We buy for a group of public hospitals that keeps radiotherapy treatment couches in service. We invite designs for a brushed permanent magnet DC servo motor with a built-in tachogenerator, to drive a couch axis through a belt.

1. Torque: 1.48 N m continuous and 7.06 N m peak. Speed: 3,000 rpm, both ways, from 85 V DC. The existing amplifier gives 7 A steady and 35 A peak.
2. Speed signal: 12 V per 1,000 rpm.
3. Mounting: NEMA 34 face, with a 73 mm pilot and four M5 screws on a 98.4 mm circle. The pulley needs a 12.7 mm shaft, 38 mm long, with a keyway for its own 1/8 inch key. Belt pull is 150 N at mid-shaft.
4. A kit encoder may be added behind. It needs a 7.5 mm shaft end with a 2 mm key, and two M3 holes on a 46 mm circle.
5. Room: 210 mm behind the mounting face and 110 mm square about the shaft, free lead ends not counted. Mass: at most 3.5 kg.
6. Continuous duty in room air up to 25 °C, on an aluminium plate of 250 x 250 x 6 mm. Protection: IP40.
7. No steps may be felt when the couch creeps with a patient on it.
8. A technician must be able to change brushes from outside with a screwdriver, with the motor in place. Bearings must be standard sizes, open to competing suppliers.
9. Power and speed signal leave in separate leads, with plugs that can't be exchanged. Exposed metal is earthed through the power lead.
10. Motors may lie in store for two years. The shaft must not rust.
11. We expect 1,000 a year for three years, at no more than €700 each, tooling included.

Gearing, holding brake and travel limits are already in the couch. We expect a motor works with its own machining, winding, sheet metal work, welding and test bay, and outside suppliers of castings, forgings, extrusions, mouldings, stampings, magnets, springs and surface treatment.

The designer's answer:

**Torque inside a NEMA 34 outline**

The amplifier's 7 A must give 1.48 N m, so I need at least 0.21 N m/A. The 85 V supply pulls the other way: at 3,000 rpm the motor's own voltage has to leave room for the winding and brushes. I aim for 0.232 N m/A, which is 24.3 V per 1,000 rpm. Continuous torque then takes 1.48 / 0.232 = 6.4 A, before friction and iron loss. Peak torque takes 30 A by the same sum, and I allow 32 A for saturation.

The mounting screws limit the diameter. An M5 head on the 98.4 circle reaches in to 45 mm from the axis. With two poles, the housing wall would carry twice the flux and need about 9 mm, which puts its outside at 45 mm and leaves the heads no room. Four poles need 4.5 mm of wall: half of a pole's 0.79 mWb over 4.5 x 55.5 mm is 1.6 T. The housing is therefore a steel tube, 81 outside and 72 inside.

Ferrite magnets would be cheaper. At about 0.4 T remanence against 0.85 T, they would stretch the 38 mm armature core to about 81 mm and the motor from 187.5 to about 230 mm behind the face. The limit is 210, so I pay for samarium cobalt. A low grade is enough, because the housing can't carry much more flux. Each of the four arcs is 29 wide, 42 long and 5 thick.

The armature is 61 mm across, with 76 laminations of 0.5 mm and 21 slots. Each of the 21 coils has 22 turns of 0.69 mm wire, 924 conductors in all. In a four-pole wave winding with two parallel paths, 4 x 0.79 mWb x 924 / 2 gives 1.46 V per revolution a second, or 0.232 N m/A. Coils of 23 turns of 0.67 mm would fill the slots about as full, but when hot they would need about 88 V for 3,000 rpm at continuous torque, and 85 V would give only about 2,900 rpm.

For smooth creeping, 21 slots and four poles give four cogging periods in each slot pitch. I skew the stack by half a pitch, which spans two whole periods. The magnets' inner radius is also offset, so the air gap opens from 0.5 mm at the middle to 0.7 mm at the edges.

**The speed signal on the same shaft**

A separate tachogenerator with its own bearings and a coupling would add some 35 mm and break the length limit. I hang the tacho armature behind the rear bearing, its core 23 mm from the bearing's centre. It has 19 coils of 140 turns and two alnico magnets: 0.135 mWb x 5,320 conductors x 16.7 rev/s gives 12 V at 1,000 rpm. One slot pitch of skew smooths the signal. The armature is built on a brass sleeve held by two set screws, so it is wound, skimmed and balanced apart from the motor. The brass sleeve and aluminium end bell keep the motor's field out of the tacho's magnetic circuit.

**Frame, shaft and belt pull**

Flange, end bell and tacho cap are aluminium 6061-T6. In steel, the flange would gain 0.4 kg and the bell about 0.75 kg, taking a 3.0 kg motor past 3.5. Die casting is the other way to make them. If I allow €25,000 for each of three tools, that is €25 on each of 3,000 motors, and every seat, spigot and port would still be machined. At this price I turn and mill them from bar. On the bell, spigot and bearing seat are cut in one chucking. The flange's seat is cut with its pilot, and its spigot must be turned true to them, because the 0.5 mm air gap depends on it.

Four M4 x 70 screws draw flange, housing and bell together. They go in from the front and run between the magnets, 1 mm clear of the armature. From the rear, they would have to be longer by most of the bell's 48.5 mm. Their recesses break through the pilot's edge. Even at 1 kN each, friction at the housing's face holds 4 x 1,000 x 0.15 x 0.038 = 23 N m, against 7.06.

The front bearing is a 6002, locked on both rings by a shoulder and a circlip. The rear one is a 6001, which floats under a 40 N wave washer. Their centres are 101.5 mm apart and the belt pulls 24.5 mm in front of the first, so the front bearing carries 150 x 126 / 101.5 = 186 N and the rear 36 N. A 6002 is rated at about 5.6 kN, so belt load doesn't limit its life.

The shaft is stainless 420, bought tempered to about 600 MPa yield, because plain steel would rust in store. Belt pull bends the 12.7 mm end at its root by 150 x 17.4 N mm, or 13 MPa. Peak torque twists the keyed section, taken as a 10.9 mm round, to 28 MPa. The shaft is turned, milled, and ground at the bearing and commutator seats. The laminations are stamped and bonded into a pack, then pressed against a 19 mm shoulder.

**Brushes that come out from outside**

A wave winding could run on two brushes. I use four, so each carries half the current: 16 A at peak over 4 x 8 mm. They stand at 45 degrees to the flange's sides, toward its corners. Each slides in a brass box moulded into a phenolic holder, under a slotted screw cap and a soft cover. The spring, at 0.082 N/mm and pressed by 14.5 mm, gives 1.2 N new and 0.7 N after 6 mm of wear. Two smaller brushes serve the tacho, with caps that end inside the body's outline. Boxes and caps are turned, and holders are moulded; each holder is also its brush's insulation.

**Wires past a spinning core**

The armature wires must get from the brush chamber to the rear. Spring terminals snap on to the boxes, and two jumpers join opposite brushes. Two armature wires and an earth wire, all 1.3 mm², run through a stiff epoxy-glass tube between the tacho magnets, 1.5 mm outside the tacho's core. The earth wire ends at a tag on the bell, and bare joint faces carry the earth on. Each lead leaves through a strain relief in the cap, one to each side of the lower tacho brush. The power plug has three poles and the tacho plug two.

**Putting it together**

The front bearing is locked in the flange, and the finished armature is pressed into it. Housing and magnets are built on the bell, magnetised there, and guided over the armature; the pull is strong, so this needs a fixture. Tie screws and motor brushes follow, then the tacho armature, its ring and the cap. The cap's two screws stand at 60 and 250 degrees, so it can't go on half a turn out and reverse the signal. The edge of the plate's pilot hole traps the tie-screw heads, so the motor must come off for bearing work, but not for brushes if a screwdriver can reach them.

**Check against the request**

- Continuous torque: not shown. 7 A gives 1.62 N m, which leaves 0.14 for friction, iron loss and the flux that hot magnets lose; these have to be worked out before release. Heat is to be tested. The hot winding loses 6.4² x 1.39 ohm = 57 W, and I estimate 160 to 170 °C in a class H winding good for 180. That is close for an estimate, and the brushes add 6.4 x 2 V = 13 W, so a full heat sum must come first. The housing may reach 90 °C, which can burn a technician who reaches for the brushes. Two labels on the end bell, above and below, each between two brush covers, therefore bear the hot-surface sign and the order to let the motor cool first. Warmer air would need a larger plate.
- Peak torque: about 32 A of 35, but the share for saturation is my allowance. It needs a field calculation, then a test.
- Speed: met without load, at about 75 V, but not shown at continuous torque when hot: 73 V of motor voltage, 8.9 V in the winding and 2 V at the brushes make about 84 V of the 85. That leaves only 1 V, which magnets 2% stronger would use up. I must set their spread against it before the winding is released; 21 turns a coil would gain 3 V, but take 6.7 A. The speed is to be tested hot at continuous torque, both ways.
- Speed signal: 12 V per 1,000 rpm by calculation; to be tested.
- Mounting face, shaft and belt pull: met, but the brush covers stand in line with the M5 screws behind the flange, so these need an angled key. Encoder: shaft end and holes met, but strain reliefs and leads reach 13 mm behind the cap, so a wide encoder needs spacers and leads led aside.
- Room: met, with 187.5 mm behind the face. Leads and tie reach 48 mm sideways, and the covers 49 mm on the diagonals, against 55.
- Mass: about 3.0 kg estimated; to be weighed.
- IP40: met by dimensions; the widest opening is 0.5 mm, round the rear shaft. There is no shaft seal against liquids.
- Smooth creeping: to be tested.
- Brushes from outside: open. The 110 mm square leaves only 22 mm above and below the cap, too little for a screwdriver, so I must ask the buyer what room lies beyond it, there and at the covers. Brush life is to be tested. Standard bearings: met.
- Leads and plugs: met. Earth: to be tested; the shaft is earthed only through its bearings. If they don't carry it, the shaft needs an earthing brush, which isn't in the model yet.
- Storage: to be tested. The housing is painted, but its joint faces are bare, because they carry the earth. Each motor is therefore stored in a sealed foil bag with silica gel.
- Price: not costed; it must be, with stamping and moulding tools, before I can offer the motor at €700. Bar stock in place of casting tools, low-grade magnets and standard bearings and screws serve it.

design.py (build123d, millimetres) builds the pieces and their assembly, and ends with product, the parts list, where each made piece names the folder of its shop programs. Its other words: bodies: what moves as one, the first standing still; joins: how the copies of a body hold; joints: a tree, each at 0 in the pose drawn; cables: drawn only; order: each copy with the way it comes from, and how far; show: about six seconds of the product at work; stands: false if it is held, hung or bolted down; mounted: what a wall, door or bench holds; part_of: the larger machine; yearly: how many are made in a year; spec: the ratings, loads, sizes and flows of such a product; drives: what moves each axis; tolerances: datums, sizes and fits that matter, by piece. Part 1 of 2:

FILE: design.py
"""Brushed permanent magnet DC servo motor with tachogenerator: 1.48 N m, 3000 rpm, 12 V per 1000 rpm.

Stations (..._Z) run along the shaft from the mounting face, positive toward the output end.
Angles run round the shaft from the top toward -y. Each round piece is built about its own z.
"""
import math
from types import SimpleNamespace

from build123d import *


LEAD_IN = 0.5  # chamfer of bores, spigots and shaft ends
EDGE = 0.3  # broken edges
SPIGOT_PLAY = 0.06  # off the spigot's diameter
PRESS = 0.06  # on a knurled seat's diameter
BUSH_PRESS = 0.03  # on the ground seat of the commutator's steel bush
BEARING_PRESS = 0.009  # on a bearing's ground seat; with h5 below it, that is k5
BOND = 0.05  # glue line
HOLDER_PLAY = 0.15  # off a moulded holder's diameter
DRAFT = 0.6  # degrees

# Flange: NEMA 34 face
FLANGE_SIDE, FLANGE_T, FLANGE_CORNER = 84, 11.5, 3
BOLT_PITCH, BOLT_HOLE, BOLT_MOUTH = 69.6, 5.5, 6.7
PILOT_D, PILOT_H = 73, 3
AXIS_HEIGHT = FLANGE_SIDE / 2

# Bearings, clips and preload
FRONT_BEARING = SimpleNamespace(bore=15, d=32, width=9, inner=20.4)  # 6002-2Z/C3 on a k5 seat, in an H7 bore
REAR_BEARING = SimpleNamespace(bore=12, d=28, width=8, inner=17.1)  # 6001-2Z/C3 on a k5 seat, floating in an H7 bore
BORE_CLIP = SimpleNamespace(t=1.2, lug=5.4, b=3.2, hole=2.5, groove=33.7, slot=1.3, gap=6.6)  # DIN 472 32 x 1.2
SHAFT_CLIP = SimpleNamespace(t=1, lug=3.6, b=2.2, hole=1.7, wide=3.4, groove=14.3, slot=1.1, gap=3.3)  # DIN 471 15 x 1
WAVE = SimpleNamespace(d=27.6, bore=23, t=0.3, high=1.4)  # 2.6 high when free, 40 N
SHIM = SimpleNamespace(d=27.8, bore=22, t=0.5)
FRONT_BEARING_Z = -10  # its rear face
FRONT_CLIP_Z = FRONT_BEARING_Z + FRONT_BEARING.width
FLANGE_BORE = 27  # the shoulder meets the outer ring only

# Magnet housing
BODY_D, HOUSING_L = 81, 55.5
HOUSING_BORE = 72
HOUSING_Z = -FLANGE_T
SPIGOT_H, SPIGOT_BORE = 2.5, 65
BRUSH_ANGLES = (45, 135, 225, 315)  # the poles lie in line with the brushes
MAGNET = SimpleNamespace(seat=HOUSING_BORE, gap=0.5, width=29, length=42, offset=2)  # the gap widens toward the edges
SADDLE_H, SADDLE_PLAY = 2, 0.2  # the bell's two spigots reach so far up the magnets' flanks, and set their angle and depth
TIE_R, TIE_ANGLES = 33.5, (0, 90, 180, 270)  # between the magnets
TIE_D, TIE_L, TIE_HOLE, TIE_RECESS, TIE_Z = 4, 70, 4.5, 8, -4.5
TIE_THREAD, TIE_DRILLED = 9, 12
DOWEL_D, DOWEL_L, DOWEL_IN, DOWEL_HOLE, DOWEL_DEPTH = 2, 6, 3.5, 2.1, 5
DOWEL_ANGLE, HOUSING_DOWEL_R, RING_DOWEL_R = 200, 38.25, 31

# End bell
BELL_Z = HOUSING_Z - HOUSING_L
BELL_L, BELL_STEP, BELL_STEP_D = 48.5, 39.5, 78
GROOVE_AT, GROOVE_W, GROOVE_D = 44.3, 2, 76.5
BELL_BORE, BELL_DEPTH, BELL_NECK = 59, 36, 23
REAR_BEARING_Z = BELL_Z - BELL_DEPTH - REAR_BEARING.width  # its rear face
REAR_SEAT_DEPTH = BELL_DEPTH + REAR_BEARING.width + WAVE.high + SHIM.t
BRUSH_Z, SPOT_D, SPOT_R = -82.5, 21.5, 38.5
PORT_KEY_D, PORT_KEY_L, PORT_KEY_DEPTH = 3, 3, 3.5  # a half-round key under each holder's collar keeps its brush square to the shaft
WIRE_HOLE, WIRE_R, WIRE_ANGLE = 6.1, 24.5, 235
WIRE_SLEEVE = SimpleNamespace(d=6, bore=5, length=37)  # a stiff tube that takes the armature and earth wires past the tacho's core
FLOOR_Z = BELL_Z - BELL_DEPTH
FLOOR_SCREW = SimpleNamespace(d=3, length=6, head=(5.6, 2.4))
FLOOR_SCREW_R, EARTH_ANGLE, CLIP_ANGLE = 18, 270, 90  # between the holders
JUMPER_CLIP = SimpleNamespace(bore=4.2, t=0.5, width=6, reach=6.6, hole=3.2)
TAG = SimpleNamespace(hole=3.2, ring=5.5, t=0.3, bend=4.5, tail=7.5, wide=3, eye=1.4)

# Tacho ring and cap
RING_Z = BELL_Z - BELL_L
TACHO_D, RING_L = 66, 27
RING_BORE, BOSS_H = 58, 2
TACHO_MAGNET = SimpleNamespace(seat=RING_BORE, gap=0.5, width=33, length=14, offset=0)
CAP_Z = RING_Z - RING_L
CAP_L, CAP_STEP, CAP_STEP_D, CAP_CHAMFER = 23.5, 16, 63.5, 1.5
CAP_BORE, CAP_WALL, CAP_HOLE = 55, 4, 8.5
END_Z = CAP_Z - CAP_L
TACHO_BRUSH_Z, TACHO_BRUSH_ANGLES = -152.5, (0, 180)
TACHO_SCREW_R, TACHO_SCREW_ANGLES = 25.5, (60, 250)  # unevenly spaced, so that the cap, and with it the signal's sign, goes on one way only
TACHO_SCREW = SimpleNamespace(d=2.85, pitch=0.635, length=50.8, drill=2.25, hole=3.3, head=(5.6, 2))  # 4-40 UNC x 2 inch, a stock length of pan head screws
RIM_BORE, RIM_THREAD, RIM_DRILLED = 41, 10, 12  # the bell's spigot reaches into the ring and takes the screws
WASHER = SimpleNamespace(d=7, bore=3.2, t=0.5)
LOCK_WASHER = SimpleNamespace(d=6.2, bore=3.6, t=0.8)
RELIEF = SimpleNamespace(hole=11.1, flats=10, panel=2, neck=2.5, head=14.1, head_t=6, length=15, recess=14.5)  # strain relief bushing, 100 N
EXIT_R, TACHO_EXIT, POWER_EXIT = 20.5, 148, 212  # to each side of the lower tacho brush
ENCODER_SCREW_D, ENCODER_R, ENCODER_ANGLES = 3, 23, (90, 270)  # M3 on the 46 mm (1.812 inch) circle of kit encoders, blanked until one is fitted

# Armatures. Slots: root and top are radii, mouth is the opening, taper is the rise from top to mouth, split parts the two layers of the winding, lining is the room for liner and play, skew is in slot pitches.
# Beyond the slots the two layers spread between the three radii of "head"; overhang is the length to which the end turns are pressed.
CORE = SimpleNamespace(z=-42, d=61, bore=17, sheets=76, slots=21, span=5, skew=0.5, tooth=4.1, root=17.5, top=29.3, taper=0.2, mouth=2, split=25.15, liner=0.13, play=0.08, lining=0.24,
                       roof=0.3, straight=1.9, overhang=9.5, nose=2, head=(13.4, 20.6, 27.4), hub=10, stop=19)
TACHO_CORE = SimpleNamespace(z=-130, d=40, bore=10.5, sheets=24, slots=19, span=9, skew=1, tooth=1.8, root=9.5, top=18.6, taper=0.6, mouth=1.2, split=15, liner=0.08, play=0.15, lining=0.26,
                             roof=0.3, straight=1.9, overhang=6.5, nose=1.2, head=(7.2, 12.8, 18.3), hub=7, stop=None)
SHEET_T, SLOT_CORNER = 0.5, 0.3
TOOTH_TIP = 1.2  # from the rim to a slot's top at the least, so that the end insulators' tips fill in the mould
STOP_L = 2  # of the shaft's shoulder, against which the stack is pressed
INSULATOR_T, INSULATOR_WALL, INSULATOR_EASE, INSULATOR_PLAY = 1, 1.1, 0.15, 0.3
INSULATOR_ROUND, INSULATOR_RAMP = INSULATOR_T / 2, 2  # the radius of its inside corners; the length over which the motor's hub narrows
LINER_PROUD, WEDGE_T = INSULATOR_T + 0.2, 0.25
LAYER_GAP, HEAD_SPREAD = 0.4, 0.92  # between the layers; the share of a slot pitch that an end turn takes
MAGNET_SEAT = CORE.z - MAGNET.length / 2 - BELL_Z  # from the bell's joint faces to the magnets' ends
TACHO_MAGNET_SEAT = RING_Z - TACHO_CORE.z - TACHO_MAGNET.length / 2
BELL_SPIGOT_H, RIM_H = MAGNET_SEAT + SADDLE_H, TACHO_MAGNET_SEAT + SADDLE_H

# Commutators, as skimmed. Two coil ends of "wire" (the tacho's in their sleeving) lie side by side in the slot of each riser; "end" is the hub's nose at both ends.
COMMUTATOR = SimpleNamespace(z=-80.5, d=32, length=17, bars=CORE.slots, slit=0.6, undercut=0.7, hub_d=27, root=11.5, neck=1.2, foot=2.2, bore=15, bush=17.5,
                             end=1, nose=21, riser=36.4, riser_l=2.5, floor=16.8, wire=0.69)
TACHO_COMMUTATOR = SimpleNamespace(z=-149.75, d=20, length=11.5, bars=TACHO_CORE.slots, slit=0.5, undercut=0.5, hub_d=17.6, root=7.7, neck=0.7, foot=1.2, bore=11, bush=None,
                                   end=1, nose=15, riser=23, riser_l=2, floor=10.7, wire=0.3)
SKIM = 0.3  # on the diameter of a track as bought; it is turned off on the finished armature
WIRE_PLAY = 0.04  # beside each wire in a riser
SLEEVE_Z, SLEEVE_L, SLEEVE_BORE = -117, 44, 8
SLEEVE_COLLAR_D, SLEEVE_COLLAR_L, SLEEVE_SCREW_D, SLEEVE_SCREW_L = 15, 4.5, 2.5, 4
SLEEVE_SCREW_Z = SLEEVE_Z - SLEEVE_L + SLEEVE_COLLAR_L / 2
STACK_SEAT_D = TACHO_CORE.bore - BOND  # the tacho's stack is slid on and bonded, so that the sleeve's bore keeps its size
HUB_SEAT_D, HUB_SEAT_L = TACHO_COMMUTATOR.bore - BOND, TACHO_COMMUTATOR.length + 2 * TACHO_COMMUTATOR.end

# Shaft: 1/2 inch output with a keyway for a 1/8 inch key; the stub takes a DIN 6885 key
OUTPUT_D, OUTPUT_L, OUTPUT_CHAMFER = 12.7, 38, 0.8
KEYWAY_W, KEYWAY_DEPTH, KEYWAY_L, KEYWAY_ANGLE = 3.2, 1.8, 30, 25
STUB_D, STUB_Z = 7.5, -187.5
KEY = SimpleNamespace(w=2, length=8, depth=1.2, z=-178.5, angle=125)  # under its sleeve
KEY_SLEEVE_Z, KEY_SLEEVE_L, KEY_SLEEVE_T = -184.5, 7, 0.4
FLAT_Z, FLAT_R, FLAT_L = SLEEVE_SCREW_Z + 0.5, 3.6, 6  # for the tacho's set screw
SEAT_END_Z, SPACER_D, NECK_D = 1.6, 14, 10
CORE_L, TACHO_CORE_L = CORE.sheets * SHEET_T, TACHO_CORE.sheets * SHEET_T
SHAFT_STEPS = dict(  # diameter, and the station at which it ends toward the rear
    output=(OUTPUT_D, SEAT_END_Z),
    front_seat=(FRONT_BEARING.bore + BEARING_PRESS, FRONT_BEARING_Z),
    abutment=(CORE.bore, CORE.z + CORE_L / 2 + STOP_L),
    stop=(CORE.stop, CORE.z + CORE_L / 2),
    core_seat=(CORE.bore + PRESS, CORE.z - CORE_L / 2),
    core_lead=(CORE.bore - BOND, CORE.z - CORE_L / 2 - CORE.hub),
    commutator_seat=(COMMUTATOR.bore + BUSH_PRESS, COMMUTATOR.z - COMMUTATOR.length / 2 - COMMUTATOR.end),
    spacer=(SPACER_D, REAR_BEARING_Z + REAR_BEARING.width),
    rear_seat=(REAR_BEARING.bore + BEARING_PRESS, REAR_BEARING_Z - 1),
    neck=(NECK_D, SLEEVE_Z),
    tacho_seat=(SLEEVE_BORE - 0.03, SLEEVE_Z - SLEEVE_L - 0.5),
    stub=(STUB_D, STUB_Z),
)
CENTRE_D = 3  # centre holes in both ends

# Brush gear. Radii run from the shaft: the box starts at "inner", its holder covers it from "covered" to "outer".
# Springs, fitted 9 and 7 long: the motor's has 0.082 N/mm, and gives 1.2 N new and 0.7 N after 6 mm of wear; the tacho's 0.04 N/mm, 0.6 N new and 0.4 N after 5 mm.
BRUSH = SimpleNamespace(a=4, b=8, c=12, length=21.6, wire=0.25, turns=12, free=23.5, lead=1, track=COMMUTATOR.d / 2, inner=17.5, covered=23, outer=44.5,
                        box=12, pilot=4.4, pitch=1, holder=15, cap=6.8, nose=2.4, slot=(8, 1.5, 1.5))
TACHO_BRUSH = SimpleNamespace(a=4, b=4, c=11, length=18.6, wire=0.2, turns=10, free=22, lead=0.6, track=TACHO_COMMUTATOR.d / 2, inner=11.5, covered=15, outer=32,
                              box=8, pilot=4.2, pitch=0.5, holder=10.5, cap=3.5, nose=0.9, slot=(5.5, 1, 1.2))
SPRING_D = 3.4  # mean
SHUNT_R, SHUNT_TURNS = 1, 2.5  # the lead lies coiled inside the spring, with over 9 mm of slack
BRUSH_PLAY, CONTACT_T, CONTACT_BOSS = 0.1, 0.6, (3, 0.8)
BOX_GROOVE_AT, BOX_GROOVE_W, BOX_GROOVE_DEPTH = 3, 3, 0.4  # keys the box into its holder
# A spring terminal, crimped to its wires beforehand, snaps into a groove in each box's nose; it is pushed on from the open end of bell or cap.
TERMINAL = SimpleNamespace(at=3, width=3, t=0.4, barrel=3, length=5, wire=2)  # wires of 1.3 mm2 in PTFE
TACHO_TERMINAL = SimpleNamespace(at=1.8, width=2, t=0.2, barrel=1.9, length=4, wire=1.2)  # wires of 0.35 mm2
TERMINAL_WRAP, TERMINAL_GRIP, TERMINAL_PLAY = 230, 0.2, 0.2
HEAD_D, HOLDER_COLLAR_D, HOLDER_COLLAR_H = 16.5, 21, 1.2  # the motor's holders; the collar stops in the spot face
COLLAR_DRAFT = 0.1  # on each of its faces
FOOT_W, FOOT_T, FOOT_PLAY = 13, 3, 0.1  # the tacho's holders go in from inside: a foot stops on the cap's bore, and stands square on its floor
COVER_D, COVER_TOP, COVER_ROUND, COVER_PIP = 18.5, 48, 3.5, 1
COVER_GRIP = 0.4  # stretched over the holder's head

# Labels, tie, leads and plugs
LABEL_T = 0.1
RATING_LABEL = SimpleNamespace(z=-38, length=40, start=46.5, sweep=70, corner=1.5)
NUMBER_LABEL = SimpleNamespace(z=-75, length=11.5, start=66, sweep=45, corner=1)
WARNING_LABEL, WARNING_ANGLES = SimpleNamespace(z=-87, length=30, sweep=48, corner=1.5), (0, 180)  # hot surface; each between two brush covers
STRAP_W, STRAP_T, STRAP_HEAD, STRAP_HEAD_ANGLE = 3.6, 1.2, (4.6, 6.4, 6.2), 228
LEAD_D = 6
POWER_WIRE_D, TACHO_WIRE_D = TERMINAL.wire, TACHO_TERMINAL.wire
LEAD_R, TACHO_LEAD_ANGLE, POWER_LEAD_ANGLE = (BODY_D + LEAD_D) / 2 + 0.2, 98, 106
PLUG = SimpleNamespace(length=24, width=16, height=13, round=5, nose=19, barrel=5.6, cavity=3.6)
TACHO_POLES, POWER_POLES = ((-3, 0), (3, 0)), ((-3, -2), (3, -2), (0, 3))
TACHO_PLUG_AT, TACHO_PLUG_HEADING = (63, 97), 142
POWER_PLUG_AT, POWER_PLUG_HEADING = (8, -132), -50

UP = (Align.CENTER, Align.CENTER, Align.MIN)
DOWN = (Align.CENTER, Align.CENTER, Align.MAX)


def polar(r, angle, z=0):
    return (r * math.cos(math.radians(angle)), r * math.sin(math.radians(angle)), z)


def outline(*corners):
    """A half section to revolve about z, from its (diameter, z) corners."""
    return Face(Wire.make_polygon([(d / 2, 0, z) for d, z in corners]))


def rims(part, *circles):
    """The circular edges about z at these (diameter, z)."""
    return [e for e in part.edges().filter_by(GeomType.CIRCLE) if any(abs(2 * e.radius - d) < 1e-3 and abs(e.arc_center.Z - z) < 1e-3 for d, z in circles)]


def outward(z, angle, r):
    """A place on the radius at that angle: its z points away from the shaft, its y along the shaft."""
    return Location(Plane(origin=polar(r, angle, z), x_dir=polar(1, angle + 90), z_dir=polar(1, angle)))


def drilled(d, depth, tapped=0, thread=0):
    """The room of a blind hole down from z = 0, with its drill's point; threads are plain."""
    point = d / 2 / math.tan(math.radians(70))
    mouth = [(tapped, 0), (tapped, -thread), (d, -thread)] if tapped else [(d, 0)]
    return Solid.revolve(outline((0, 0), *mouth, (d, -depth), (0, -depth - point)), 360, Axis.Z)


def flatted(d, flats):
    """A circle with two flats that face along y."""
    with BuildSketch() as section:
        Circle(d / 2)
        Rectangle(d, flats, mode=Mode.INTERSECT)
    return section.sketch


# ---- Frame ----

def make_flange():
    spigot, top = HOUSING_BORE - SPIGOT_PLAY, -FLANGE_T - SPIGOT_H
    with BuildPart() as flange:
        with BuildSketch():
            RectangleRounded(FLANGE_SIDE, FLANGE_SIDE, FLANGE_CORNER)
        extrude(amount=-FLANGE_T)
        chamfer(flange.edges().filter_by(Plane.XY), EDGE)
        Cylinder(PILOT_D / 2, PILOT_H, align=UP)
        revolve(outline((SPIGOT_BORE, -FLANGE_T), (spigot, -FLANGE_T), (spigot, top), (SPIGOT_BORE, top)), Axis.Z)
        groove = FRONT_CLIP_Z + BORE_CLIP.slot
        revolve(outline((0, PILOT_H), (FRONT_BEARING.d, PILOT_H), (FRONT_BEARING.d, groove), (BORE_CLIP.groove, groove), (BORE_CLIP.groove, FRONT_CLIP_Z),
                        (FRONT_BEARING.d, FRONT_CLIP_Z), (FRONT_BEARING.d, FRONT_BEARING_Z), (FLANGE_BORE, FRONT_BEARING_Z), (FLANGE_BORE, -FLANGE_T), (0, -FLANGE_T)),
                Axis.Z, mode=Mode.SUBTRACT)
        chamfer(rims(flange, (spigot, top), (FRONT_BEARING.d, PILOT_H)), LEAD_IN)
        chamfer(rims(flange, (PILOT_D, PILOT_H)), EDGE)
        for face in (Plane.XY, Plane((0, 0, -FLANGE_T), z_dir=(0, 0, -1))):
            with Locations(face), GridLocations(BOLT_PITCH, BOLT_PITCH, 2, 2):
                CounterSinkHole(BOLT_HOLE / 2, BOLT_MOUTH / 2, FLANGE_T, 90)
        with Locations([polar(TIE_R, a, PILOT_H) for a in TIE_ANGLES]):
            CounterBoreHole(TIE_HOLE / 2, TIE_RECESS / 2, PILOT_H - TIE_Z)
        with Locations([polar(TIE_R, a, -FLANGE_T) for a in TIE_ANGLES]):
            Cylinder(TIE_RECESS / 2, SPIGOT_H, align=DOWN, mode=Mode.SUBTRACT)  # the spigot gives way to the screws
    return flange.part


def make_housing():
    with BuildPart() as housing:
        Cylinder(BODY_D / 2, HOUSING_L, align=DOWN)
        Hole(HOUSING_BORE / 2)
        chamfer(rims(housing, (HOUSING_BORE, 0), (HOUSING_BORE, -HOUSING_L)), LEAD_IN)
        with Locations(Location(polar(HOUSING_DOWEL_R, DOWEL_ANGLE, -HOUSING_L), (180, 0, 0))):
            add(drilled(DOWEL_HOLE, DOWEL_IN), mode=Mode.SUBTRACT)
    return housing.part


BELL_TURN = BRUSH_ANGLES[0]  # the bell's own x runs through the first brush


def make_end_bell():
    spigot, boss, back = HOUSING_BORE - SPIGOT_PLAY, RING_BORE - SPIGOT_PLAY, -BELL_L - RIM_H
    with BuildPart() as bell:
        revolve(outline((SPIGOT_BORE, BELL_SPIGOT_H), (spigot, BELL_SPIGOT_H), (spigot, 0), (BODY_D, 0), (BODY_D, -BELL_STEP), (BELL_STEP_D, -BELL_STEP),
                        (BELL_STEP_D, -GROOVE_AT), (GROOVE_D, -GROOVE_AT), (GROOVE_D, -GROOVE_AT - GROOVE_W), (BELL_STEP_D, -GROOVE_AT - GROOVE_W),
                        (BELL_STEP_D, -BELL_L), (boss, -BELL_L), (boss, back), (RIM_BORE, back), (RIM_BORE, -BELL_L), (BELL_NECK, -BELL_L), (BELL_NECK, -REAR_SEAT_DEPTH),
                        (REAR_BEARING.d, -REAR_SEAT_DEPTH), (REAR_BEARING.d, -BELL_DEPTH), (BELL_BORE, -BELL_DEPTH), (BELL_BORE, 0), (SPIGOT_BORE, 0)), Axis.Z)
        chamfer(rims(bell, (spigot, BELL_SPIGOT_H), (boss, back), (REAR_BEARING.d, -BELL_DEPTH)), LEAD_IN)
        chamfer(rims(bell, (BODY_D, -BELL_STEP), (BELL_STEP_D, -GROOVE_AT), (BELL_STEP_D, -GROOVE_AT - GROOVE_W), (BELL_STEP_D, -BELL_L)), EDGE)
        with Locations([Location((0, 0, MAGNET_SEAT), (0, 0, a - BELL_TURN)) for a in BRUSH_ANGLES[:2]]):
            Box(BODY_D, MAGNET.width + SADDLE_PLAY, SADDLE_H, align=UP, mode=Mode.SUBTRACT)  # saddles for the motor's magnets
        with Locations(Location((0, 0, back), (0, 0, TACHO_BRUSH_ANGLES[0] - BELL_TURN))):
            Box(BODY_D, TACHO_MAGNET.width + SADDLE_PLAY, SADDLE_H, align=UP, mode=Mode.SUBTRACT)  # and for the tacho's
        with Locations([polar(TIE_R, a - BELL_TURN) for a in TIE_ANGLES]):
            Cylinder(TIE_RECESS / 2, BELL_SPIGOT_H, align=UP, mode=Mode.SUBTRACT)  # the spigot gives way to the screws
            add(drilled(3.3, TIE_DRILLED, TIE_D, TIE_THREAD), mode=Mode.SUBTRACT)
        with Locations([outward(BRUSH_Z - BELL_Z, a - BELL_TURN, BODY_D / 2) for a in BRUSH_ANGLES]):
            CounterBoreHole(BRUSH.holder / 2, SPOT_D / 2, BODY_D / 2 - SPOT_R, BODY_D / 4)
            with Locations((-BRUSH.holder / 2, 0, SPOT_R - BODY_D / 2)):
                Cylinder(PORT_KEY_D / 2, PORT_KEY_DEPTH, align=DOWN, mode=Mode.SUBTRACT)  # keyway
        with Locations(polar(HOUSING_DOWEL_R, DOWEL_ANGLE - BELL_TURN), Location(polar(RING_DOWEL_R, DOWEL_ANGLE - BELL_TURN, -BELL_L), (180, 0, 0))):
            add(drilled(DOWEL_D, DOWEL_DEPTH), mode=Mode.SUBTRACT)
        with Locations([Location(polar(TACHO_SCREW_R, a - BELL_TURN, back), (180, 0, 0)) for a in TACHO_SCREW_ANGLES]):
            add(drilled(TACHO_SCREW.drill, RIM_DRILLED, TACHO_SCREW.d, RIM_THREAD), mode=Mode.SUBTRACT)
        with Locations([polar(FLOOR_SCREW_R, a - BELL_TURN, -BELL_DEPTH) for a in (EARTH_ANGLE, CLIP_ANGLE)]):
            Cylinder(FLOOR_SCREW.d / 2, BELL_L - BELL_DEPTH, align=DOWN, mode=Mode.SUBTRACT)  # tapped for the earth tag and the jumpers' clip
        with Locations(polar(WIRE_R, WIRE_ANGLE - BELL_TURN, -BELL_DEPTH)):
            Cylinder(WIRE_HOLE / 2, BELL_L, align=DOWN, mode=Mode.SUBTRACT)  # way for the armature wires
    return bell.part


def make_tacho_ring():
    with BuildPart() as ring:
        Cylinder(TACHO_D / 2, RING_L, align=DOWN)
        Hole(RING_BORE / 2)
        chamfer(rims(ring, (RING_BORE, 0), (RING_BORE, -RING_L)), EDGE)
        with Locations(polar(RING_DOWEL_R, DOWEL_ANGLE)):
            add(drilled(DOWEL_HOLE, DOWEL_IN), mode=Mode.SUBTRACT)
    return ring.part


def make_tacho_cap():
    spigot, floor = RING_BORE - SPIGOT_PLAY, CAP_WALL - CAP_L
    with BuildPart() as cap:
        revolve(outline((CAP_BORE, BOSS_H), (spigot, BOSS_H), (spigot, 0), (TACHO_D, 0), (TACHO_D, -CAP_STEP), (CAP_STEP_D, -CAP_STEP), (CAP_STEP_D, -CAP_L),
                        (CAP_HOLE, -CAP_L), (CAP_HOLE, floor), (CAP_BORE, floor)), Axis.Z)
        chamfer(rims(cap, (CAP_STEP_D, -CAP_L)), CAP_CHAMFER)
        chamfer(rims(cap, (spigot, BOSS_H)), LEAD_IN)
        chamfer(rims(cap, (TACHO_D, 0), (TACHO_D, -CAP_STEP)), EDGE)
        with Locations([outward(TACHO_BRUSH_Z - CAP_Z, a, TACHO_D / 2) for a in TACHO_BRUSH_ANGLES]):
            CounterSinkHole(TACHO_BRUSH.holder / 2, TACHO_BRUSH.holder / 2 + LEAD_IN, TACHO_D / 4, 90)
        with Locations([Location(polar(TACHO_SCREW_R, a, -CAP_L), (180, 0, 0)) for a in TACHO_SCREW_ANGLES]):
            Hole(TACHO_SCREW.hole / 2, CAP_WALL)
        with Locations([Location(polar(ENCODER_R, a, -CAP_L), (180, 0, 0)) for a in ENCODER_ANGLES]):
            Hole(ENCODER_SCREW_D / 2, CAP_WALL)
        with BuildSketch(Plane.XY.offset(-CAP_L)):
            with Locations([Location(polar(EXIT_R, a), (0, 0, a)) for a in (TACHO_EXIT, POWER_EXIT)]):
                add(flatted(RELIEF.hole, RELIEF.flats), rotation=90)
        extrude(amount=CAP_WALL, mode=Mode.SUBTRACT)
        with Locations([polar(EXIT_R, a, -CAP_L) for a in (TACHO_EXIT, POWER_EXIT)]):
            Cylinder(RELIEF.recess / 2, CAP_WALL - RELIEF.panel, align=UP, mode=Mode.SUBTRACT)  # thins the wall for the bushings
    return cap.part


def make_magnet(magnet=MAGNET, core=CORE):
    with BuildPart() as arc:
        with BuildSketch():
            Circle(magnet.seat / 2 - BOND)
            with Locations((-magnet.offset, 0)):
                Circle(core.d / 2 + magnet.gap + magnet.offset, mode=Mode.SUBTRACT)
            Rectangle(magnet.seat, magnet.width, align=(Align.MIN, Align.CENTER), mode=Mode.INTERSECT)
        extrude(amount=magnet.length / 2, both=True)
        chamfer(arc.edges().filter_by(Axis.Z), EDGE)
    return arc.part


def make_tacho_magnet():
    return make_magnet(TACHO_MAGNET, TACHO_CORE)


# ---- Shaft and armatures ----

def make_shaft():
    starts = [OUTPUT_L] + [z for _, z in SHAFT_STEPS.values()]
    steps = [corner for (d, end), start in zip(SHAFT_STEPS.values(), starts) for corner in ((d, start), (d, end))]
    with BuildPart() as shaft:
        revolve(outline((0, OUTPUT_L - CENTRE_D * math.sqrt(3) / 2), (CENTRE_D, OUTPUT_L), *steps, (CENTRE_D, STUB_Z), (0, STUB_Z + CENTRE_D * math.sqrt(3) / 2)), Axis.Z)
        chamfer(rims(shaft, (OUTPUT_D, OUTPUT_L)), OUTPUT_CHAMFER)
        chamfer(rims(shaft, (STUB_D, STUB_Z)), LEAD_IN)
        chamfer(rims(shaft, (SHAFT_STEPS["front_seat"][0], SEAT_END_Z), *[SHAFT_STEPS[step] for step in ("core_lead", "commutator_seat", "rear_seat")]), EDGE)
        groove = FRONT_CLIP_Z + SHAFT_CLIP.slot
        revolve(outline((SHAFT_CLIP.groove, FRONT_CLIP_Z), (CORE.stop, FRONT_CLIP_Z), (CORE.stop, groove), (SHAFT_CLIP.groove, groove)), Axis.Z, mode=Mode.SUBTRACT)
        with BuildSketch(Plane(outward(OUTPUT_L, KEYWAY_ANGLE, OUTPUT_D / 2 - KEYWAY_DEPTH))):
            SlotOverall(2 * KEYWAY_L, KEYWAY_W, rotation=90)
        with BuildSketch(Plane(outward(KEY.z, KEY.angle, STUB_D / 2 - KEY.depth))):
            SlotOverall(KEY.length, KEY.w, rotation=90)
        with BuildSketch(Plane(outward(FLAT_Z, KEY.angle, FLAT_R))):
            Rectangle(SLEEVE_BORE, FLAT_L)
        extrude(amount=KEYWAY_DEPTH, mode=Mode.SUBTRACT)
    return shaft.part


def pitch(core):
    return 360 / core.slots


def skew(core, z):
    """How far the slots are turned at z from the middle of the stack."""
    return core.skew * pitch(core) * z / (core.sheets * SHEET_T)


def flank(core, r):
    """Half a slot's width at that radius; the teeth have parallel sides."""
    half = math.radians(pitch(core) / 2)
    return r * math.tan(half) - core.tooth / 2 / math.cos(half)


def slot_corners(core, ease=0):
    """A slot along x, open through the rim."""
    top = min(core.top + ease, core.d / 2 - TOOTH_TIP)
    side = [(core.root - ease, flank(core, core.root) + ease), (top, flank(core, core.top) + ease), (top + core.taper, core.mouth / 2 + ease), (core.d / 2 + 1, core.mouth / 2 + ease)]
    return [(x, -y) for x, y in side] + side[::-1]


def core_section(core, d, bore, ease=0):
    with BuildSketch() as slot:
        Polygon(*slot_corners(core, ease), align=None)
        fillet(slot.vertices(), SLOT_CORNER)
    with BuildSketch() as section:
        Circle(d / 2)
        Circle(bore / 2, mode=Mode.SUBTRACT)
        with PolarLocations(0, core.slots):
            add(slot.sketch, mode=Mode.SUBTRACT)
    return section.sketch


def make_lamination(core=CORE):
    section = core_section(core, core.d, core.bore)
    with BuildPart() as lamination:
        extrude(section, SHEET_T)
    return lamination.part


def make_tacho_lamination():
    return make_lamination(TACHO_CORE)


def insulator_bore(core):
    """Corners of an end insulator's bore, from its flat face to its hub's end; the motor's is widened over the shaft's shoulder."""
    slope, step = 2 * math.tan(math.radians(DRAFT)), STOP_L + INSULATOR_PLAY
    bore = core.bore + INSULATOR_PLAY
    if not core.stop:
        return [(bore + slope * core.hub, 0), (bore, core.hub)]
    return [(core.stop + INSULATOR_PLAY + slope * step, 0), (core.stop + INSULATOR_PLAY, step), (bore + slope * (core.hub - step - INSULATOR_RAMP), step + INSULATOR_RAMP), (bore, core.hub)]


def make_end_insulator(core=CORE):
    inside = insulator_bore(core)
    outside = [(d + 2 * INSULATOR_WALL, max(z, INSULATOR_T)) for d, z in inside]
    section = core_section(core, core.d - 2 * INSULATOR_EASE, inside[0][0] + INSULATOR_WALL, INSULATOR_EASE)
    with BuildPart() as insulator:
        extrude(section, INSULATOR_T)
        revolve(outline(*inside[::-1], (outside[0][0], 0), *outside), Axis.Z)
        fillet(rims(insulator, *outside[:-1], *inside[1:-1]), INSULATOR_ROUND)
        fillet(rims(insulator, inside[0]), INSULATOR_ROUND + INSULATOR_T)
    return insulator.part


def make_tacho_end_insulator():
    return make_end_insulator(TACHO_CORE)


def level(corners, z, angle):
    return Pos(0, 0, z) * Rot(0, 0, angle) * Face(Wire.make_polygon([(x, y, 0) for x, y in corners]))


def skewed(core, side):
    """Sections of what lies along a slot, from one side of its outline."""
    corners, length = [(x, -y) for x, y in side] + side[::-1], core.sheets * SHEET_T + 2 * LINER_PROUD
    return [level(corners, z, skew(core, z)) for z in (length * k / 4 for k in range(-2, 3))]


def make_slot_liner(core=CORE):
    root, top, inside = core.root + core.play, core.top - 2 * core.play, core.play + core.liner
    side = [(root, flank(core, root) - core.play), (top, flank(core, top) - core.play), (top, flank(core, top) - inside), (root + core.liner, flank(core, root + core.liner) - inside)]
    with BuildPart() as liner:
        loft(skewed(core, side))
    return liner.part


def make_slot_wedge():
    root, top = CORE.top - CORE.roof, CORE.top - CORE.roof + WEDGE_T
    side = [(r, flank(CORE, r) - CORE.lining) for r in (root, top)]
    with BuildPart() as wedge:
        loft(skewed(CORE, side))
    return wedge.part


def bundle(low, high, low_half, high_half):
    return [(low, -low_half), (high, -high_half), (high, high_half), (low, low_half)]


def coil_layers(core):
    """The inner and the outer side of a coil: the radii between which it lies in its slot and in the end turns, and the way round to that slot."""
    low, middle, high = core.head
    inner = (core.root + core.lining + 0.1, core.split - LAYER_GAP / 2), (low, middle - LAYER_GAP / 2), 1
    outer = (core.split + LAYER_GAP / 2, core.top - core.roof), (middle + LAYER_GAP / 2, high), -1
    return inner, outer


def spread(core, low, high):
    """An end turn's section: it spreads over most of a slot pitch."""
    half = math.tan(math.radians(HEAD_SPREAD * pitch(core) / 2))
    return bundle(low, high, low * half, high * half)


def coil_side(core, in_slot, in_head, way):
    """Sections of one side of a diamond coil, from its rear nose through a slot to its front nose."""
    half, slot, steps = core.sheets * SHEET_T / 2, way * core.span * pitch(core) / 2, core.span
    lined, out, tip = half + LINER_PROUD + 0.1, half + core.straight, half + core.overhang - core.nose
    packed = bundle(*in_slot, *(flank(core, r) - core.lining for r in in_slot))
    inside = [level(packed, z, slot + skew(core, z)) for z in (lined * k / 3 for k in range(-3, 4))]
    rear, front = ([level(spread(core, *in_head), end * (out + (tip - out) * k / steps), slot * (1 - k / steps) + skew(core, end * out)) for k in range(steps + 1)] for end in (-1, 1))
    return rear[::-1] + inside + front


def coil_nose(core, end):
    half, (low, _, high), shy = core.sheets * SHEET_T / 2, core.head, core.nose / 2
    tip, turn = half + core.overhang, skew(core, end * (half + core.straight))
    return [level(spread(core, low, high), end * (tip - core.nose), turn), level(spread(core, low + shy, high - shy), end * tip, turn)]


def wire_at(r, side, wire, wide=1):
    """A coil end's section, lying on that radius to one side of a bar's middle."""
    return [(x, y + side * (wire / 2 + WIRE_PLAY / 2)) for x, y in bundle(r, r + wire, wide * wire / 2, wide * wire / 2)]


def in_riser(core, commutator, side, angle):
    """Sections of a coil's end where it lies in the slot of its riser."""
    c, z = commutator, commutator.z + commutator.length / 2 - core.z
    return [level(wire_at(c.floor, side, c.wire), at, angle) for at in (z + 0.1, z - c.riser_l)]


def make_coil():
    """Wave winding: a coil's two ends run round under the end turns, and rise into the risers of bars that are ten apart."""
    wire, out, tip = COMMUTATOR.wire, -CORE_L / 2 - CORE.straight, -CORE_L / 2 - CORE.overhang
    start, bar = CORE.span * pitch(CORE) / 2 + skew(CORE, out), CORE.span * pitch(CORE)
    ends = ((CORE.head[0] - 1.1, -1, 4), (CORE.head[0] - 2.1, 1, 10))  # radius, side of the riser's slot, steps
    with BuildPart() as coil:
        for layer in coil_layers(CORE):
            loft(coil_side(CORE, *layer), ruled=True)
        for end in (-1, 1):
            loft(coil_nose(CORE, end), ruled=True)
        extrude(level(bundle(ends[1][0] - 0.1, CORE.root + 2, wire + 0.1, wire + 0.1), out + 0.1, start), wire, dir=(0, 0, 1))
        for r, side, steps in ends:
            angle, drop = -side * bar, tip - 0.2
            slant = math.hypot(1, math.radians(angle - start) * r / (tip - out))
            run = [level(wire_at(r, side, wire, 1 if k in (0, steps) else slant), out + 0.4 + (tip - out - 0.4) * k / steps, start + (angle - start) * k / steps) for k in range(steps + 1)]
            (_, near), _, (_, far), _ = wire_at(r, side, wire)
            rise = [level([(low, near), (high, near), (high, far), (low, far)], z, angle)
                    for low, high, z in ((r, r + wire, drop + 0.1), (r, COMMUTATOR.floor + wire, drop), (r, COMMUTATOR.floor + wire, drop - wire))]
            loft(run + rise + in_riser(CORE, COMMUTATOR, side, angle), ruled=True)
    return coil.part


def make_tacho_coil():
    """Lap winding: a coil's two ends drop from its rear nose into the risers of neighbouring bars."""
    core, c = TACHO_CORE, TACHO_COMMUTATOR
    z, turn = -TACHO_CORE_L / 2 - core.overhang + core.nose / 2, skew(core, -TACHO_CORE_L / 2 - core.straight)
    with BuildPart() as coil:
        for layer in coil_layers(core):
            loft(coil_side(core, *layer), ruled=True)
        for end in (-1, 1):
            loft(coil_nose(core, end), ruled=True)
        for way in (-1, 1):
            loft([level(wire_at(c.floor, -way, c.wire), z, turn + way * pitch(core) / 3)] + in_riser(core, c, -way, way * pitch(core) / 2), ruled=True)
    return coil.part


def make_tacho_sleeve():
    seat, collar = STACK_SEAT_D, SLEEVE_COLLAR_L - SLEEVE_L
    with BuildPart() as sleeve:
        revolve(outline((SLEEVE_BORE, 0), (seat, 0), (seat, collar + HUB_SEAT_L), (HUB_SEAT_D, collar + HUB_SEAT_L - LEAD_IN), (HUB_SEAT_D, collar),
                        (SLEEVE_COLLAR_D, collar), (SLEEVE_COLLAR_D, -SLEEVE_L), (SLEEVE_BORE, -SLEEVE_L)), Axis.Z)
        chamfer(rims(sleeve, (SLEEVE_BORE, 0), (seat, 0), (SLEEVE_COLLAR_D, -SLEEVE_L)), EDGE)
        with Locations([outward(SLEEVE_SCREW_Z - SLEEVE_Z, a, SLEEVE_COLLAR_D / 2) for a in (0, 90)]):
            Hole(SLEEVE_SCREW_D / 2, SLEEVE_COLLAR_D / 3)
    return sleeve.part


# ---- Brush gear: z runs outward from the shaft ----

def contact_r(brush):
    """How far from the shaft the screw cap meets a new brush's contact cap."""
    return math.sqrt(brush.track**2 - brush.a**2 / 4) + brush.length


def box_length(brush):
    return round(contact_r(brush) - CONTACT_T - brush.inner, 1)


def thread_end(brush):
    """Where the holder's thread stops, short of the box."""
    return box_length(brush) + 1.5 * brush.pitch


def nose_d(brush):
    """The cap's plain end, which passes the thread and presses the contact on to the box."""
    return brush.box - 1.5 * brush.pitch


def terminal_groove(terminal):
    """Its two flanks, from the box's inner end; it is as deep as the terminal is thick."""
    return [terminal.at + way * (terminal.width + TERMINAL_PLAY) / 2 for way in (-1, 1)]


def make_brush_box(brush=BRUSH, terminal=TERMINAL):
    length, waist, seat = box_length(brush), brush.box - 2 * BOX_GROOVE_DEPTH, brush.box - 2 * terminal.t
    near, far, (low, high) = length - BOX_GROOVE_AT, length - BOX_GROOVE_AT - BOX_GROOVE_W, terminal_groove(terminal)
    across, along = brush.a + BRUSH_PLAY, brush.b + BRUSH_PLAY
    with BuildPart() as box:
        revolve(outline((0, 0), (brush.box, 0), (brush.box, low), (seat, low), (seat, high), (brush.box, high),
                        (brush.box, far), (waist, far), (waist, near), (brush.box, near), (brush.box, length), (0, length)), Axis.Z)
        with BuildSketch():
            Rectangle(across, along)
            Circle(brush.pilot / 2)  # the broach's pilot hole
        extrude(amount=length, mode=Mode.SUBTRACT)
        with BuildSketch(Plane.XY.offset(length)):
            RectangleRounded(across + 2 * LEAD_IN, along + 2 * LEAD_IN, LEAD_IN)
        extrude(amount=-0.9 * LEAD_IN, taper=45, mode=Mode.SUBTRACT)  # leads a new brush in
    return box.part


def make_tacho_brush_box():
    return make_brush_box(TACHO_BRUSH, TACHO_TERMINAL)


def holder_bore(brush):
    """Corners of a holder's bore, from its mouth inward: the cap's thread, then the box that it is moulded over."""
    near = box_length(brush) - BOX_GROOVE_AT
    far, waist, minor = near - BOX_GROOVE_W, brush.box - 2 * BOX_GROOVE_DEPTH, brush.box - brush.pitch
    return [(brush.box, brush.outer - brush.inner), (brush.box, thread_end(brush)), (minor, thread_end(brush)), (minor, box_length(brush)),
            (brush.box, box_length(brush)), (brush.box, near), (waist, near), (waist, far), (brush.box, far), (brush.box, brush.covered - brush.inner)]


def make_brush_holder():
    body, start, top, seat = BRUSH.holder - HOLDER_PLAY, BRUSH.covered - BRUSH.inner, BRUSH.outer - BRUSH.inner, SPOT_R - BRUSH.inner
    with BuildPart() as holder:
        revolve(outline((body, start), (body, seat), (HOLDER_COLLAR_D, seat + COLLAR_DRAFT), (HOLDER_COLLAR_D, seat + HOLDER_COLLAR_H - COLLAR_DRAFT),
                        (HEAD_D, seat + HOLDER_COLLAR_H), (HEAD_D, top), *holder_bore(BRUSH)), Axis.Z)
        chamfer(rims(holder, (body, start), (HEAD_D, top)), EDGE)
        with Locations((HOLDER_PLAY - BRUSH.holder / 2, 0, seat)):
            Cylinder((PORT_KEY_D - HOLDER_PLAY / 2) / 2 - HOLDER_PLAY / 2, PORT_KEY_L, align=DOWN)  # key
    return holder.part


def make_tacho_brush_holder():
    brush = TACHO_BRUSH
    body, start, top = brush.holder - HOLDER_PLAY, brush.covered - brush.inner, brush.outer - brush.inner
    sole = TACHO_BRUSH_Z - END_Z - CAP_WALL - FOOT_PLAY
    with BuildPart() as holder:
        with BuildSketch(Plane.XZ) as foot:
            with Locations((0, -brush.inner)):
                Circle(CAP_BORE / 2)
            with Locations((0, CAP_BORE / 2 - brush.inner - FOOT_T)):
                Rectangle(FOOT_W, 2 * FOOT_T, align=(Align.CENTER, Align.MIN), mode=Mode.INTERSECT)
        extrude(foot.sketch, FOOT_W / 2, dir=(0, 1, 0), taper=2 * DRAFT)
        extrude(foot.sketch, sole, dir=(0, -1, 0), taper=2 * DRAFT)
        Cylinder((body + brush.box) / 4, top, align=UP, mode=Mode.SUBTRACT)
        revolve(outline((body, start), (body, top), *holder_bore(brush)), Axis.Z)
        chamfer(rims(holder, (body, start), (body, top)), EDGE)
    return holder.part


def make_brush_cap(brush=BRUSH):
    """A finger-tight plug on four to five turns of fine thread; it bears only the brush's spring and its own grip on the contact."""
    length, width, depth = brush.slot
    with BuildPart() as cap:
        lead = (brush.box - nose_d(brush)) / 2
        revolve(outline((0, 0), (nose_d(brush), 0), (nose_d(brush), brush.nose - lead / 2), (brush.box, brush.nose + lead / 2), (brush.box, brush.cap), (0, brush.cap)), Axis.Z)
        with BuildSketch(Plane.XY.offset(brush.cap)):
            SlotOverall(length, width)
        extrude(amount=-depth, mode=Mode.SUBTRACT)
    return cap.part


def make_tacho_brush_cap():
    return make_brush_cap(TACHO_BRUSH)


# ---- Bought parts ----

def bar_section(commutator, d):
    """A commutator bar along x, out to that diameter: a crown between two slits, on a dovetail."""
    c = commutator
    with BuildSketch() as section:
        Circle(d / 2)
        Circle(c.hub_d / 2, mode=Mode.SUBTRACT)
        apex = c.slit / 2 / math.sin(math.pi / c.bars)
        half = (c.d - apex) * math.tan(math.pi / c.bars)
        Polygon((apex, 0), (c.d, -half), (c.d, half), align=None, mode=Mode.INTERSECT)
        flare = c.neck / 3
        side = [(c.root, c.foot / 2), (c.hub_d / 2 - flare, c.neck / 2), (c.hub_d / 2 + flare / 2, c.neck / 2 + flare)]
        Polygon(*[(x, -y) for x, y in side], *side[::-1], align=None)
    return section.sketch


def make_commutator_bar(commutator=COMMUTATOR):
    c = commutator
    track, riser = bar_section(c, c.d), Pos(0, 0, c.length / 2) * bar_section(c, c.riser)
    with BuildPart() as bar:
        extrude(track, c.length / 2, both=True)
        extrude(riser, c.riser_l, dir=(0, 0, -1))
        with Locations((c.floor, 0, 0)):
            Box(c.riser, 2 * (c.wire + WIRE_PLAY), c.length, align=(Align.MIN, Align.CENTER, Align.CENTER), mode=Mode.SUBTRACT)  # slot for two coil ends
    return bar.part


def make_commutator_hub(commutator=COMMUTATOR):
    c, bar = commutator, make_commutator_bar(commutator)
    with BuildPart() as hub:
        Cylinder(c.d / 2 - c.undercut, c.length)
        Cylinder(c.nose / 2, c.length + 2 * c.end)
        Hole((c.bush or c.bore) / 2)
        with PolarLocations(0, c.bars):
            add(bar, mode=Mode.SUBTRACT)
    return hub.part


def make_commutator_bush():
    c, length = COMMUTATOR, COMMUTATOR.length + 2 * COMMUTATOR.end
    with BuildPart() as bush:
        Cylinder(c.bush / 2, length)
        Hole(c.bore / 2)
        chamfer(rims(bush, (c.bore, length / 2)), EDGE)
    return bush.part


def make_brush_cover():
    top, grip, wall = COVER_TOP - SPOT_R - HOLDER_COLLAR_H, HEAD_D - COVER_GRIP, (COVER_D - HEAD_D) / 2
    with BuildPart() as cover:
        revolve(outline((grip, 0), (COVER_D, 0), (COVER_D, top), (6 * COVER_PIP, top), (COVER_PIP, top + COVER_PIP), (0, top + COVER_PIP), (0, top - wall), (grip, top - wall)), Axis.Z)
        fillet(rims(cover, (COVER_D, top)), COVER_ROUND)
        fillet(rims(cover, (grip, top - wall)), COVER_ROUND - wall)
        fillet(rims(cover, (6 * COVER_PIP, top), (COVER_PIP, top + COVER_PIP)), wall)
    return cover.part


def make_brush_contact(brush=BRUSH):
    with BuildPart() as contact:
        Cylinder(nose_d(brush) / 2, CONTACT_T, align=UP)
        Cylinder(CONTACT_BOSS[0] / 2, CONTACT_T + CONTACT_BOSS[1], align=UP)  # centres the spring and grips the lead
    return contact.part


def wound(wire, r, turns, start, rise):
    with BuildPart() as helix:
        with BuildLine():
            path = Helix(rise / turns, rise, r, center=(0, 0, start))
        with BuildSketch(Plane(origin=path @ 0, z_dir=path % 0)):
            Circle(wire / 2)
        sweep(is_frenet=True)
    return helix.part


def make_brush_spring(brush=BRUSH):
    """As pressed by a new brush."""
    return wound(brush.wire, SPRING_D / 2, brush.turns, CONTACT_T + brush.wire / 2, brush.length - brush.c - CONTACT_T - brush.wire)


def make_brush_lead(brush=BRUSH):
    start = CONTACT_T + CONTACT_BOSS[1]
    gap = brush.length - brush.c - start
    rope = wound(brush.lead, SHUNT_R, SHUNT_TURNS * (1 + 2 * brush.lead / gap), start - brush.lead, gap + 2 * brush.lead)
    with BuildPart() as lead:
        add(rope)
        with Locations((0, 0, start)):
            Box(brush.box, brush.box, gap, align=UP, mode=Mode.INTERSECT)  # its ends go on into contact and carbon
    return lead.part


def make_brush_carbon(brush=BRUSH):
    with BuildPart() as carbon:
        with Locations((0, 0, brush.length)):
            Box(brush.a, brush.b, brush.c, align=DOWN)
        with Locations(Location((0, 0, contact_r(brush)), (90, 0, 0))):
            Cylinder(brush.track, 2 * brush.b, mode=Mode.SUBTRACT)  # bedded in on the commutator
    return carbon.part


def barrel_mouths(terminal):
    """Where the wires leave a terminal, along z of each plane: the motor's two point to the rear, the tacho's one round the shaft."""
    if terminal is TERMINAL:
        return [Plane((side * (BRUSH.box + terminal.barrel - terminal.t) / 2, -terminal.length + 1, 0), z_dir=(0, -1, 0)) for side in (-1, 1)]
    return [Plane(((TACHO_BRUSH.box - terminal.t) / 2 + terminal.length, 0, 0), z_dir=(1, 0, 0))]


def make_brush_terminal(brush=BRUSH, terminal=TERMINAL):
    """A spring band that is open toward -y, with its crimp barrels."""
    t = terminal
    with BuildPart() as clip:
        with BuildSketch():
            Circle(brush.box / 2)
            Circle((brush.box - TERMINAL_GRIP) / 2 - t.t, mode=Mode.SUBTRACT)
            Polygon((0, 0), *[polar(brush.box, 90 + a)[:2] for a in (TERMINAL_WRAP / 2, 180, -TERMINAL_WRAP / 2)], align=None, mode=Mode.SUBTRACT)
        extrude(amount=t.width / 2, both=True)
        with Locations(barrel_mouths(t)):
            Cylinder(t.barrel / 2 - 0.05, t.length, align=DOWN)
            Hole(t.wire / 2, t.length / 2)
    return clip.part


def make_jumper_clip():
    """A P-clip as closed: its screw at the origin, its loop toward +x."""
    c = JUMPER_CLIP
    with BuildPart() as clip:
        with BuildSketch(Plane.XZ):
            with Locations((c.reach, c.bore / 2 + c.t)):
                Circle(c.bore / 2 + c.t)
            Rectangle(c.reach, 2 * c.t, align=(Align.MIN, Align.MIN))
            with Locations((c.reach, c.bore / 2 + c.t)):
                Circle(c.bore / 2, mode=Mode.SUBTRACT)
        extrude(amount=c.width / 2, both=True)
        Cylinder(c.width / 2, 2 * c.t, align=UP)
        Hole(c.hole / 2)
    return clip.part


def make_ring(d, bore, t):
    with BuildPart() as ring:
        Cylinder(d / 2, t, align=UP)
        Hole(bore / 2)
    return ring.part

def raceway(bearing, grow):
    """The balls' track, which keeps the two rings together."""
    d, middle = bearing.inner + 2 * grow, bearing.width / 2
    return [(d, middle + 1.5), (d - 0.8, middle + 1), (d - 0.8, middle - 1), (d, middle - 1.5)]


def make_inner_ring(bearing):
    b = bearing
    with BuildPart() as ring:
        revolve(outline((b.bore, 0), (b.bore, b.width), (b.inner, b.width), *raceway(b, 0), (b.inner, 0)), Axis.Z)
    return ring.part


def make_outer_ring(bearing):
    b, race = bearing, bearing.d - (bearing.inner - bearing.bore)
    with BuildPart() as ring:
        revolve(outline((race, 0), (b.d, 0), (b.d, b.width), (race, b.width), (race, b.width - 0.3), (b.inner + 0.04, b.width - 0.3), *raceway(b, 0.02),
                        (b.inner + 0.04, 0.3), (race, 0.3)), Axis.Z)
    return ring.part


def make_bore_circlip():
    c = BORE_CLIP
    outer = c.groove / 2
    reach, across = outer - c.lug + c.hole, c.gap / 2 + c.hole
    turn = math.asin(across / reach)
    with BuildPart() as ring:
        with BuildSketch() as flat:
            Circle(outer + c.b)
            with Locations((0, -0.2 * c.b)):
                Circle(outer - 0.8 * c.b, mode=Mode.SUBTRACT)  # the ring thins toward its lugs
            with Locations(Rot(0, 0, math.degrees(turn))), Locations((-c.gap / 4, -outer)):
                Rectangle(2 * c.hole + c.gap / 2, 2 * c.lug)
            mirror(about=Plane.YZ)
            Circle(outer, mode=Mode.INTERSECT)
            Rectangle(c.gap, 2 * outer, align=(Align.CENTER, Align.MAX), mode=Mode.SUBTRACT)
            fillet(flat.vertices(), 0.2 * c.b)
            with Locations([(side * across, -reach * math.cos(turn)) for side in (-1, 1)]):
                Circle(c.hole / 2, mode=Mode.SUBTRACT)
        extrude(amount=c.t)
    return ring.part


def make_shaft_circlip():
    c = SHAFT_CLIP
    inner, across = c.groove / 2, c.gap / 2 + c.wide / 2
    with BuildPart() as ring:
        with BuildSketch() as flat:
            with Locations((0, 0.2 * c.b)):
                Circle(inner + 0.8 * c.b)  # the ring thins toward its lugs
            with Locations((-across, -0.6 * inner), (across, -0.6 * inner)):
                Rectangle(c.wide, inner + c.lug, align=(Align.CENTER, Align.MAX))
            Circle(inner + c.lug, mode=Mode.INTERSECT)
            Circle(inner, mode=Mode.SUBTRACT)
            Rectangle(c.gap, inner + 2 * c.lug, align=(Align.CENTER, Align.MAX), mode=Mode.SUBTRACT)
            fillet(flat.vertices(), 0.15 * c.b)
            down = math.sqrt((inner + c.lug - c.hole) ** 2 - across**2)
            with Locations((-across, -down), (across, -down)):
                Circle(c.hole / 2, mode=Mode.SUBTRACT)
        extrude(amount=c.t)
    return ring.part


def make_wave_washer():
    wave = (WAVE.high - WAVE.t) / 2
    edges = [Edge.make_spline([polar(d / 2, a, wave + wave * math.cos(math.radians(3 * a))) for a in range(0, 360, 10)], periodic=True) for d in (WAVE.bore, WAVE.d)]
    with BuildPart() as washer:
        extrude(Face.make_surface_from_curves(*edges), amount=WAVE.t, dir=(0, 0, 1))
    return washer.part


def make_lock_washer():
    w = LOCK_WASHER
    with BuildPart() as washer:
        Cylinder(w.d / 2, w.t, align=UP)
        Hole(w.bore / 2)
        with Locations(Location((w.d / 2, 0, w.t / 2), (30, 0, 0))):
            Box(w.d / 2, 0.25, 4 * w.t, mode=Mode.SUBTRACT)  # the slanting split
    return washer.part


def make_socket_screw(d, length, head=0, key=0):
    """ISO 4762 with a head, ISO 4026 without."""
    with BuildPart() as screw:
        Cylinder(d / 2, length, align=DOWN)
        chamfer(rims(screw, (d, -length)), 0.12 * d)
        if head:
            Cylinder(head / 2, d, align=UP)
            chamfer(rims(screw, (head, d)), 0.09 * d)
        with BuildSketch(Plane.XY.offset(d if head else 0)):
            RegularPolygon(key / 2, 6, major_radius=False)
        extrude(amount=-0.55 * d, mode=Mode.SUBTRACT)
    return screw.part


def make_pan_screw(size):
    """With a cross recess."""
    across, high = size.head
    with BuildPart() as screw:
        Cylinder(size.d / 2, size.length, align=DOWN)
        chamfer(rims(screw, (size.d, -size.length)), 0.12 * size.d)
        Cylinder(across / 2, high, align=UP)
        fillet(rims(screw, size.head), high / 2)
        with Locations((0, 0, high)), PolarLocations(0, 2, angular_range=180):
            Box(size.d, 0.7, 1.4, align=DOWN, mode=Mode.SUBTRACT)
    return screw.part


def make_dowel():
    with BuildPart() as dowel:
        Cylinder(DOWEL_D / 2, DOWEL_L, align=UP)
        chamfer(dowel.edges().filter_by(GeomType.CIRCLE), 0.2)
    return dowel.part


def make_earth_tag():
    t = TAG
    with BuildPart() as tag:
        with BuildSketch():
            Circle(t.ring / 2)
            Rectangle(t.bend + t.t / 2, t.wide, align=(Align.MIN, Align.CENTER))
            Circle(t.hole / 2, mode=Mode.SUBTRACT)
        extrude(amount=t.t)
        with BuildSketch(Plane.YZ.offset(t.bend - t.t / 2)):
            Rectangle(t.wide, t.tail - t.wide / 2, align=(Align.CENTER, Align.MIN))
            with Locations((0, t.tail - t.wide / 2)):
                Circle(t.wide / 2)
                Circle(t.eye / 2, mode=Mode.SUBTRACT)
        extrude(amount=t.t)
    return tag.part


def make_strain_relief():
    """Two hinged halves, drawn closed: the head on z = 0, the barbed tail toward -z. Ridges in the bore kink the lead and grip it."""
    b = RELIEF
    tail = b.length - b.head_t
    with BuildPart() as bushing:
        Cylinder(b.hole / 2 - 0.1, b.neck, align=DOWN)
        with Locations((0, 0, -tail)):
            Cone(b.hole / 2 - 0.9, b.hole / 2 + 0.5, tail - b.neck, align=UP)
        Box(2 * b.hole, b.flats - 0.2, 2 * b.length, mode=Mode.INTERSECT)
        extrude(flatted(b.head, b.flats + 2.4), b.head_t, dir=(0, 0, 1))
        fillet(bushing.faces().sort_by(Axis.Z)[-1].edges(), 0.8)
        Hole(LEAD_D / 2)
        with Locations((0, 0.5, -tail), (0, -0.5, -0.35 * tail), (0, 0.5, 0.4 * b.head_t)):
            Cylinder(LEAD_D / 2, 0.4 * tail, align=UP, mode=Mode.SUBTRACT)
        Box(2 * b.hole, 0.3, tail, align=DOWN, mode=Mode.SUBTRACT)  # split between the halves
        Box(b.head, 0.3, b.head_t, align=(Align.MAX, Align.CENTER, Align.MIN), mode=Mode.SUBTRACT)  # the other side of the head is the hinge
    return bushing.part


def make_key():
    with BuildPart() as key:
        with BuildSketch():
            SlotOverall(KEY.length, KEY.w)
        extrude(amount=KEY.w)
        chamfer(key.faces().sort_by(Axis.Z)[0].edges() + key.faces().sort_by(Axis.Z)[-1].edges(), 0.2)
    return key.part


def make_key_sleeve():
    """Shrunk on to the stub, it keeps the key in its seat until an encoder is fitted."""
    proud, r = KEY.w - KEY.depth + 0.2, STUB_D / 2 + KEY_SLEEVE_T
    key = outward(KEY.z - KEY_SLEEVE_Z, 0, STUB_D / 2 - KEY.depth) * Rot(0, 0, 90) * make_key()
    with BuildPart() as sleeve:
        for z, rise in ((0, 0), (0.5, 0), (2.5, proud), (KEY_SLEEVE_L, proud)):
            with BuildSketch(Plane.XY.offset(z)), Locations((rise / 2, 0)):
                Circle(r + rise / 2)
        loft(ruled=True)
        Hole((STUB_D - PRESS) / 2)
        add(key, mode=Mode.SUBTRACT)
    return sleeve.part


def make_label(label):
    """Centred on x, wrapped round the body."""
    with BuildPart() as film:
        with BuildSketch(Plane.YZ):
            RectangleRounded(BODY_D * math.sin(math.radians(label.sweep / 2)), label.length, label.corner)
        extrude(amount=BODY_D)
        Cylinder(BODY_D / 2 + LABEL_T, 2 * label.length, mode=Mode.INTERSECT)
        Cylinder(BODY_D / 2, 2 * label.length, mode=Mode.SUBTRACT)
    return film.part


def loop_section(grow):
    """What a strap encloses when it is drawn round the body and both leads."""
    r, small = BODY_D / 2 + grow, LEAD_D / 2 + 0.2 + grow
    lean = math.degrees(math.acos((r - small) / LEAD_R))
    middle, ends = (TACHO_LEAD_ANGLE + POWER_LEAD_ANGLE) / 2, ((TACHO_LEAD_ANGLE, -1), (POWER_LEAD_ANGLE, 1))
    with BuildSketch() as section:
        with BuildLine():
            for angle, way in ends:
                centre, leave = Vector(polar(LEAD_R, angle)), angle + way * lean
                Line(polar(r, leave), centre + polar(small, leave))
                ThreePointArc([centre + polar(small, a) for a in (leave, (leave + middle) / 2, middle)])
            Line([Vector(polar(LEAD_R, angle)) + polar(small, middle) for angle, _ in ends])
            ThreePointArc(polar(r, TACHO_LEAD_ANGLE - lean), polar(r, middle + 180), polar(r, POWER_LEAD_ANGLE + lean))
        make_face()
    return section.sketch


def make_cable_tie():
    outside, inside = loop_section(STRAP_T), loop_section(0)
    with BuildPart() as tie:
        extrude(outside, STRAP_W / 2, both=True, dir=(0, 0, 1))
        with Locations(Rot(0, 0, STRAP_HEAD_ANGLE)), Locations(((BODY_D + STRAP_HEAD[0]) / 2, 0, 0)):
            Box(*STRAP_HEAD)
        extrude(inside, STRAP_W, both=True, dir=(0, 0, 1), mode=Mode.SUBTRACT)
    return tie.part


def make_plug(poles):
    """Nylon housing along x from where the lead enters: a barrel for each pole, a latch on one side and a key on the other."""
    p = PLUG
    with BuildPart() as plug:
        with BuildSketch(Plane.YZ):
            RectangleRounded(p.width, p.height, p.round)
        extrude(amount=p.length)
        with BuildSketch(Plane.YZ.offset(p.length)), Locations(list(poles)):
            Circle(p.barrel / 2)
        extrude(amount=p.nose)
        with Locations((p.length - 1, -5, 4)):
            Box(p.nose, 4, 1.6, align=(Align.MIN, Align.CENTER, Align.CENTER))  # latch arm
        with Locations((p.length + p.nose - 3.5, -5, 5.4)):
            Box(12, 9, 2.2)  # latch pad
        with Locations((p.length + 3, 5, 4)):
            Box(8, 6, 2)  # key
            Box(1.2, 3, 2, mode=Mode.SUBTRACT)
        with BuildSketch(Plane.YZ), Locations(list(poles)):
            Circle(p.cavity / 2)
        extrude(amount=p.length + p.nose, mode=Mode.SUBTRACT)
        with BuildSketch(Plane.YZ):
            Circle(LEAD_D / 2 + 0.5)
        extrude(amount=p.length / 2, mode=Mode.SUBTRACT)
    return plug.part


def make_plug_contact():
    with BuildPart() as contact:
        with BuildSketch(Plane.YZ.offset(PLUG.length / 2)):
            Circle(PLUG.cavity / 2)
        extrude(amount=PLUG.length / 2 + PLUG.nose - 1)
        with BuildSketch(Plane.YZ.offset(PLUG.length + PLUG.nose)):
            Circle(PLUG.cavity / 2 - 0.7)
        extrude(amount=-PLUG.nose / 2, mode=Mode.SUBTRACT)
    return contact.part


# ---- Places ----

MOTOR = Location(Plane(origin=(0, 0, AXIS_HEIGHT), x_dir=(0, 0, 1), z_dir=(1, 0, 0)))
FLIP = Rot(180, 0, 0)
INWARD = Rot(0, 180, 0)
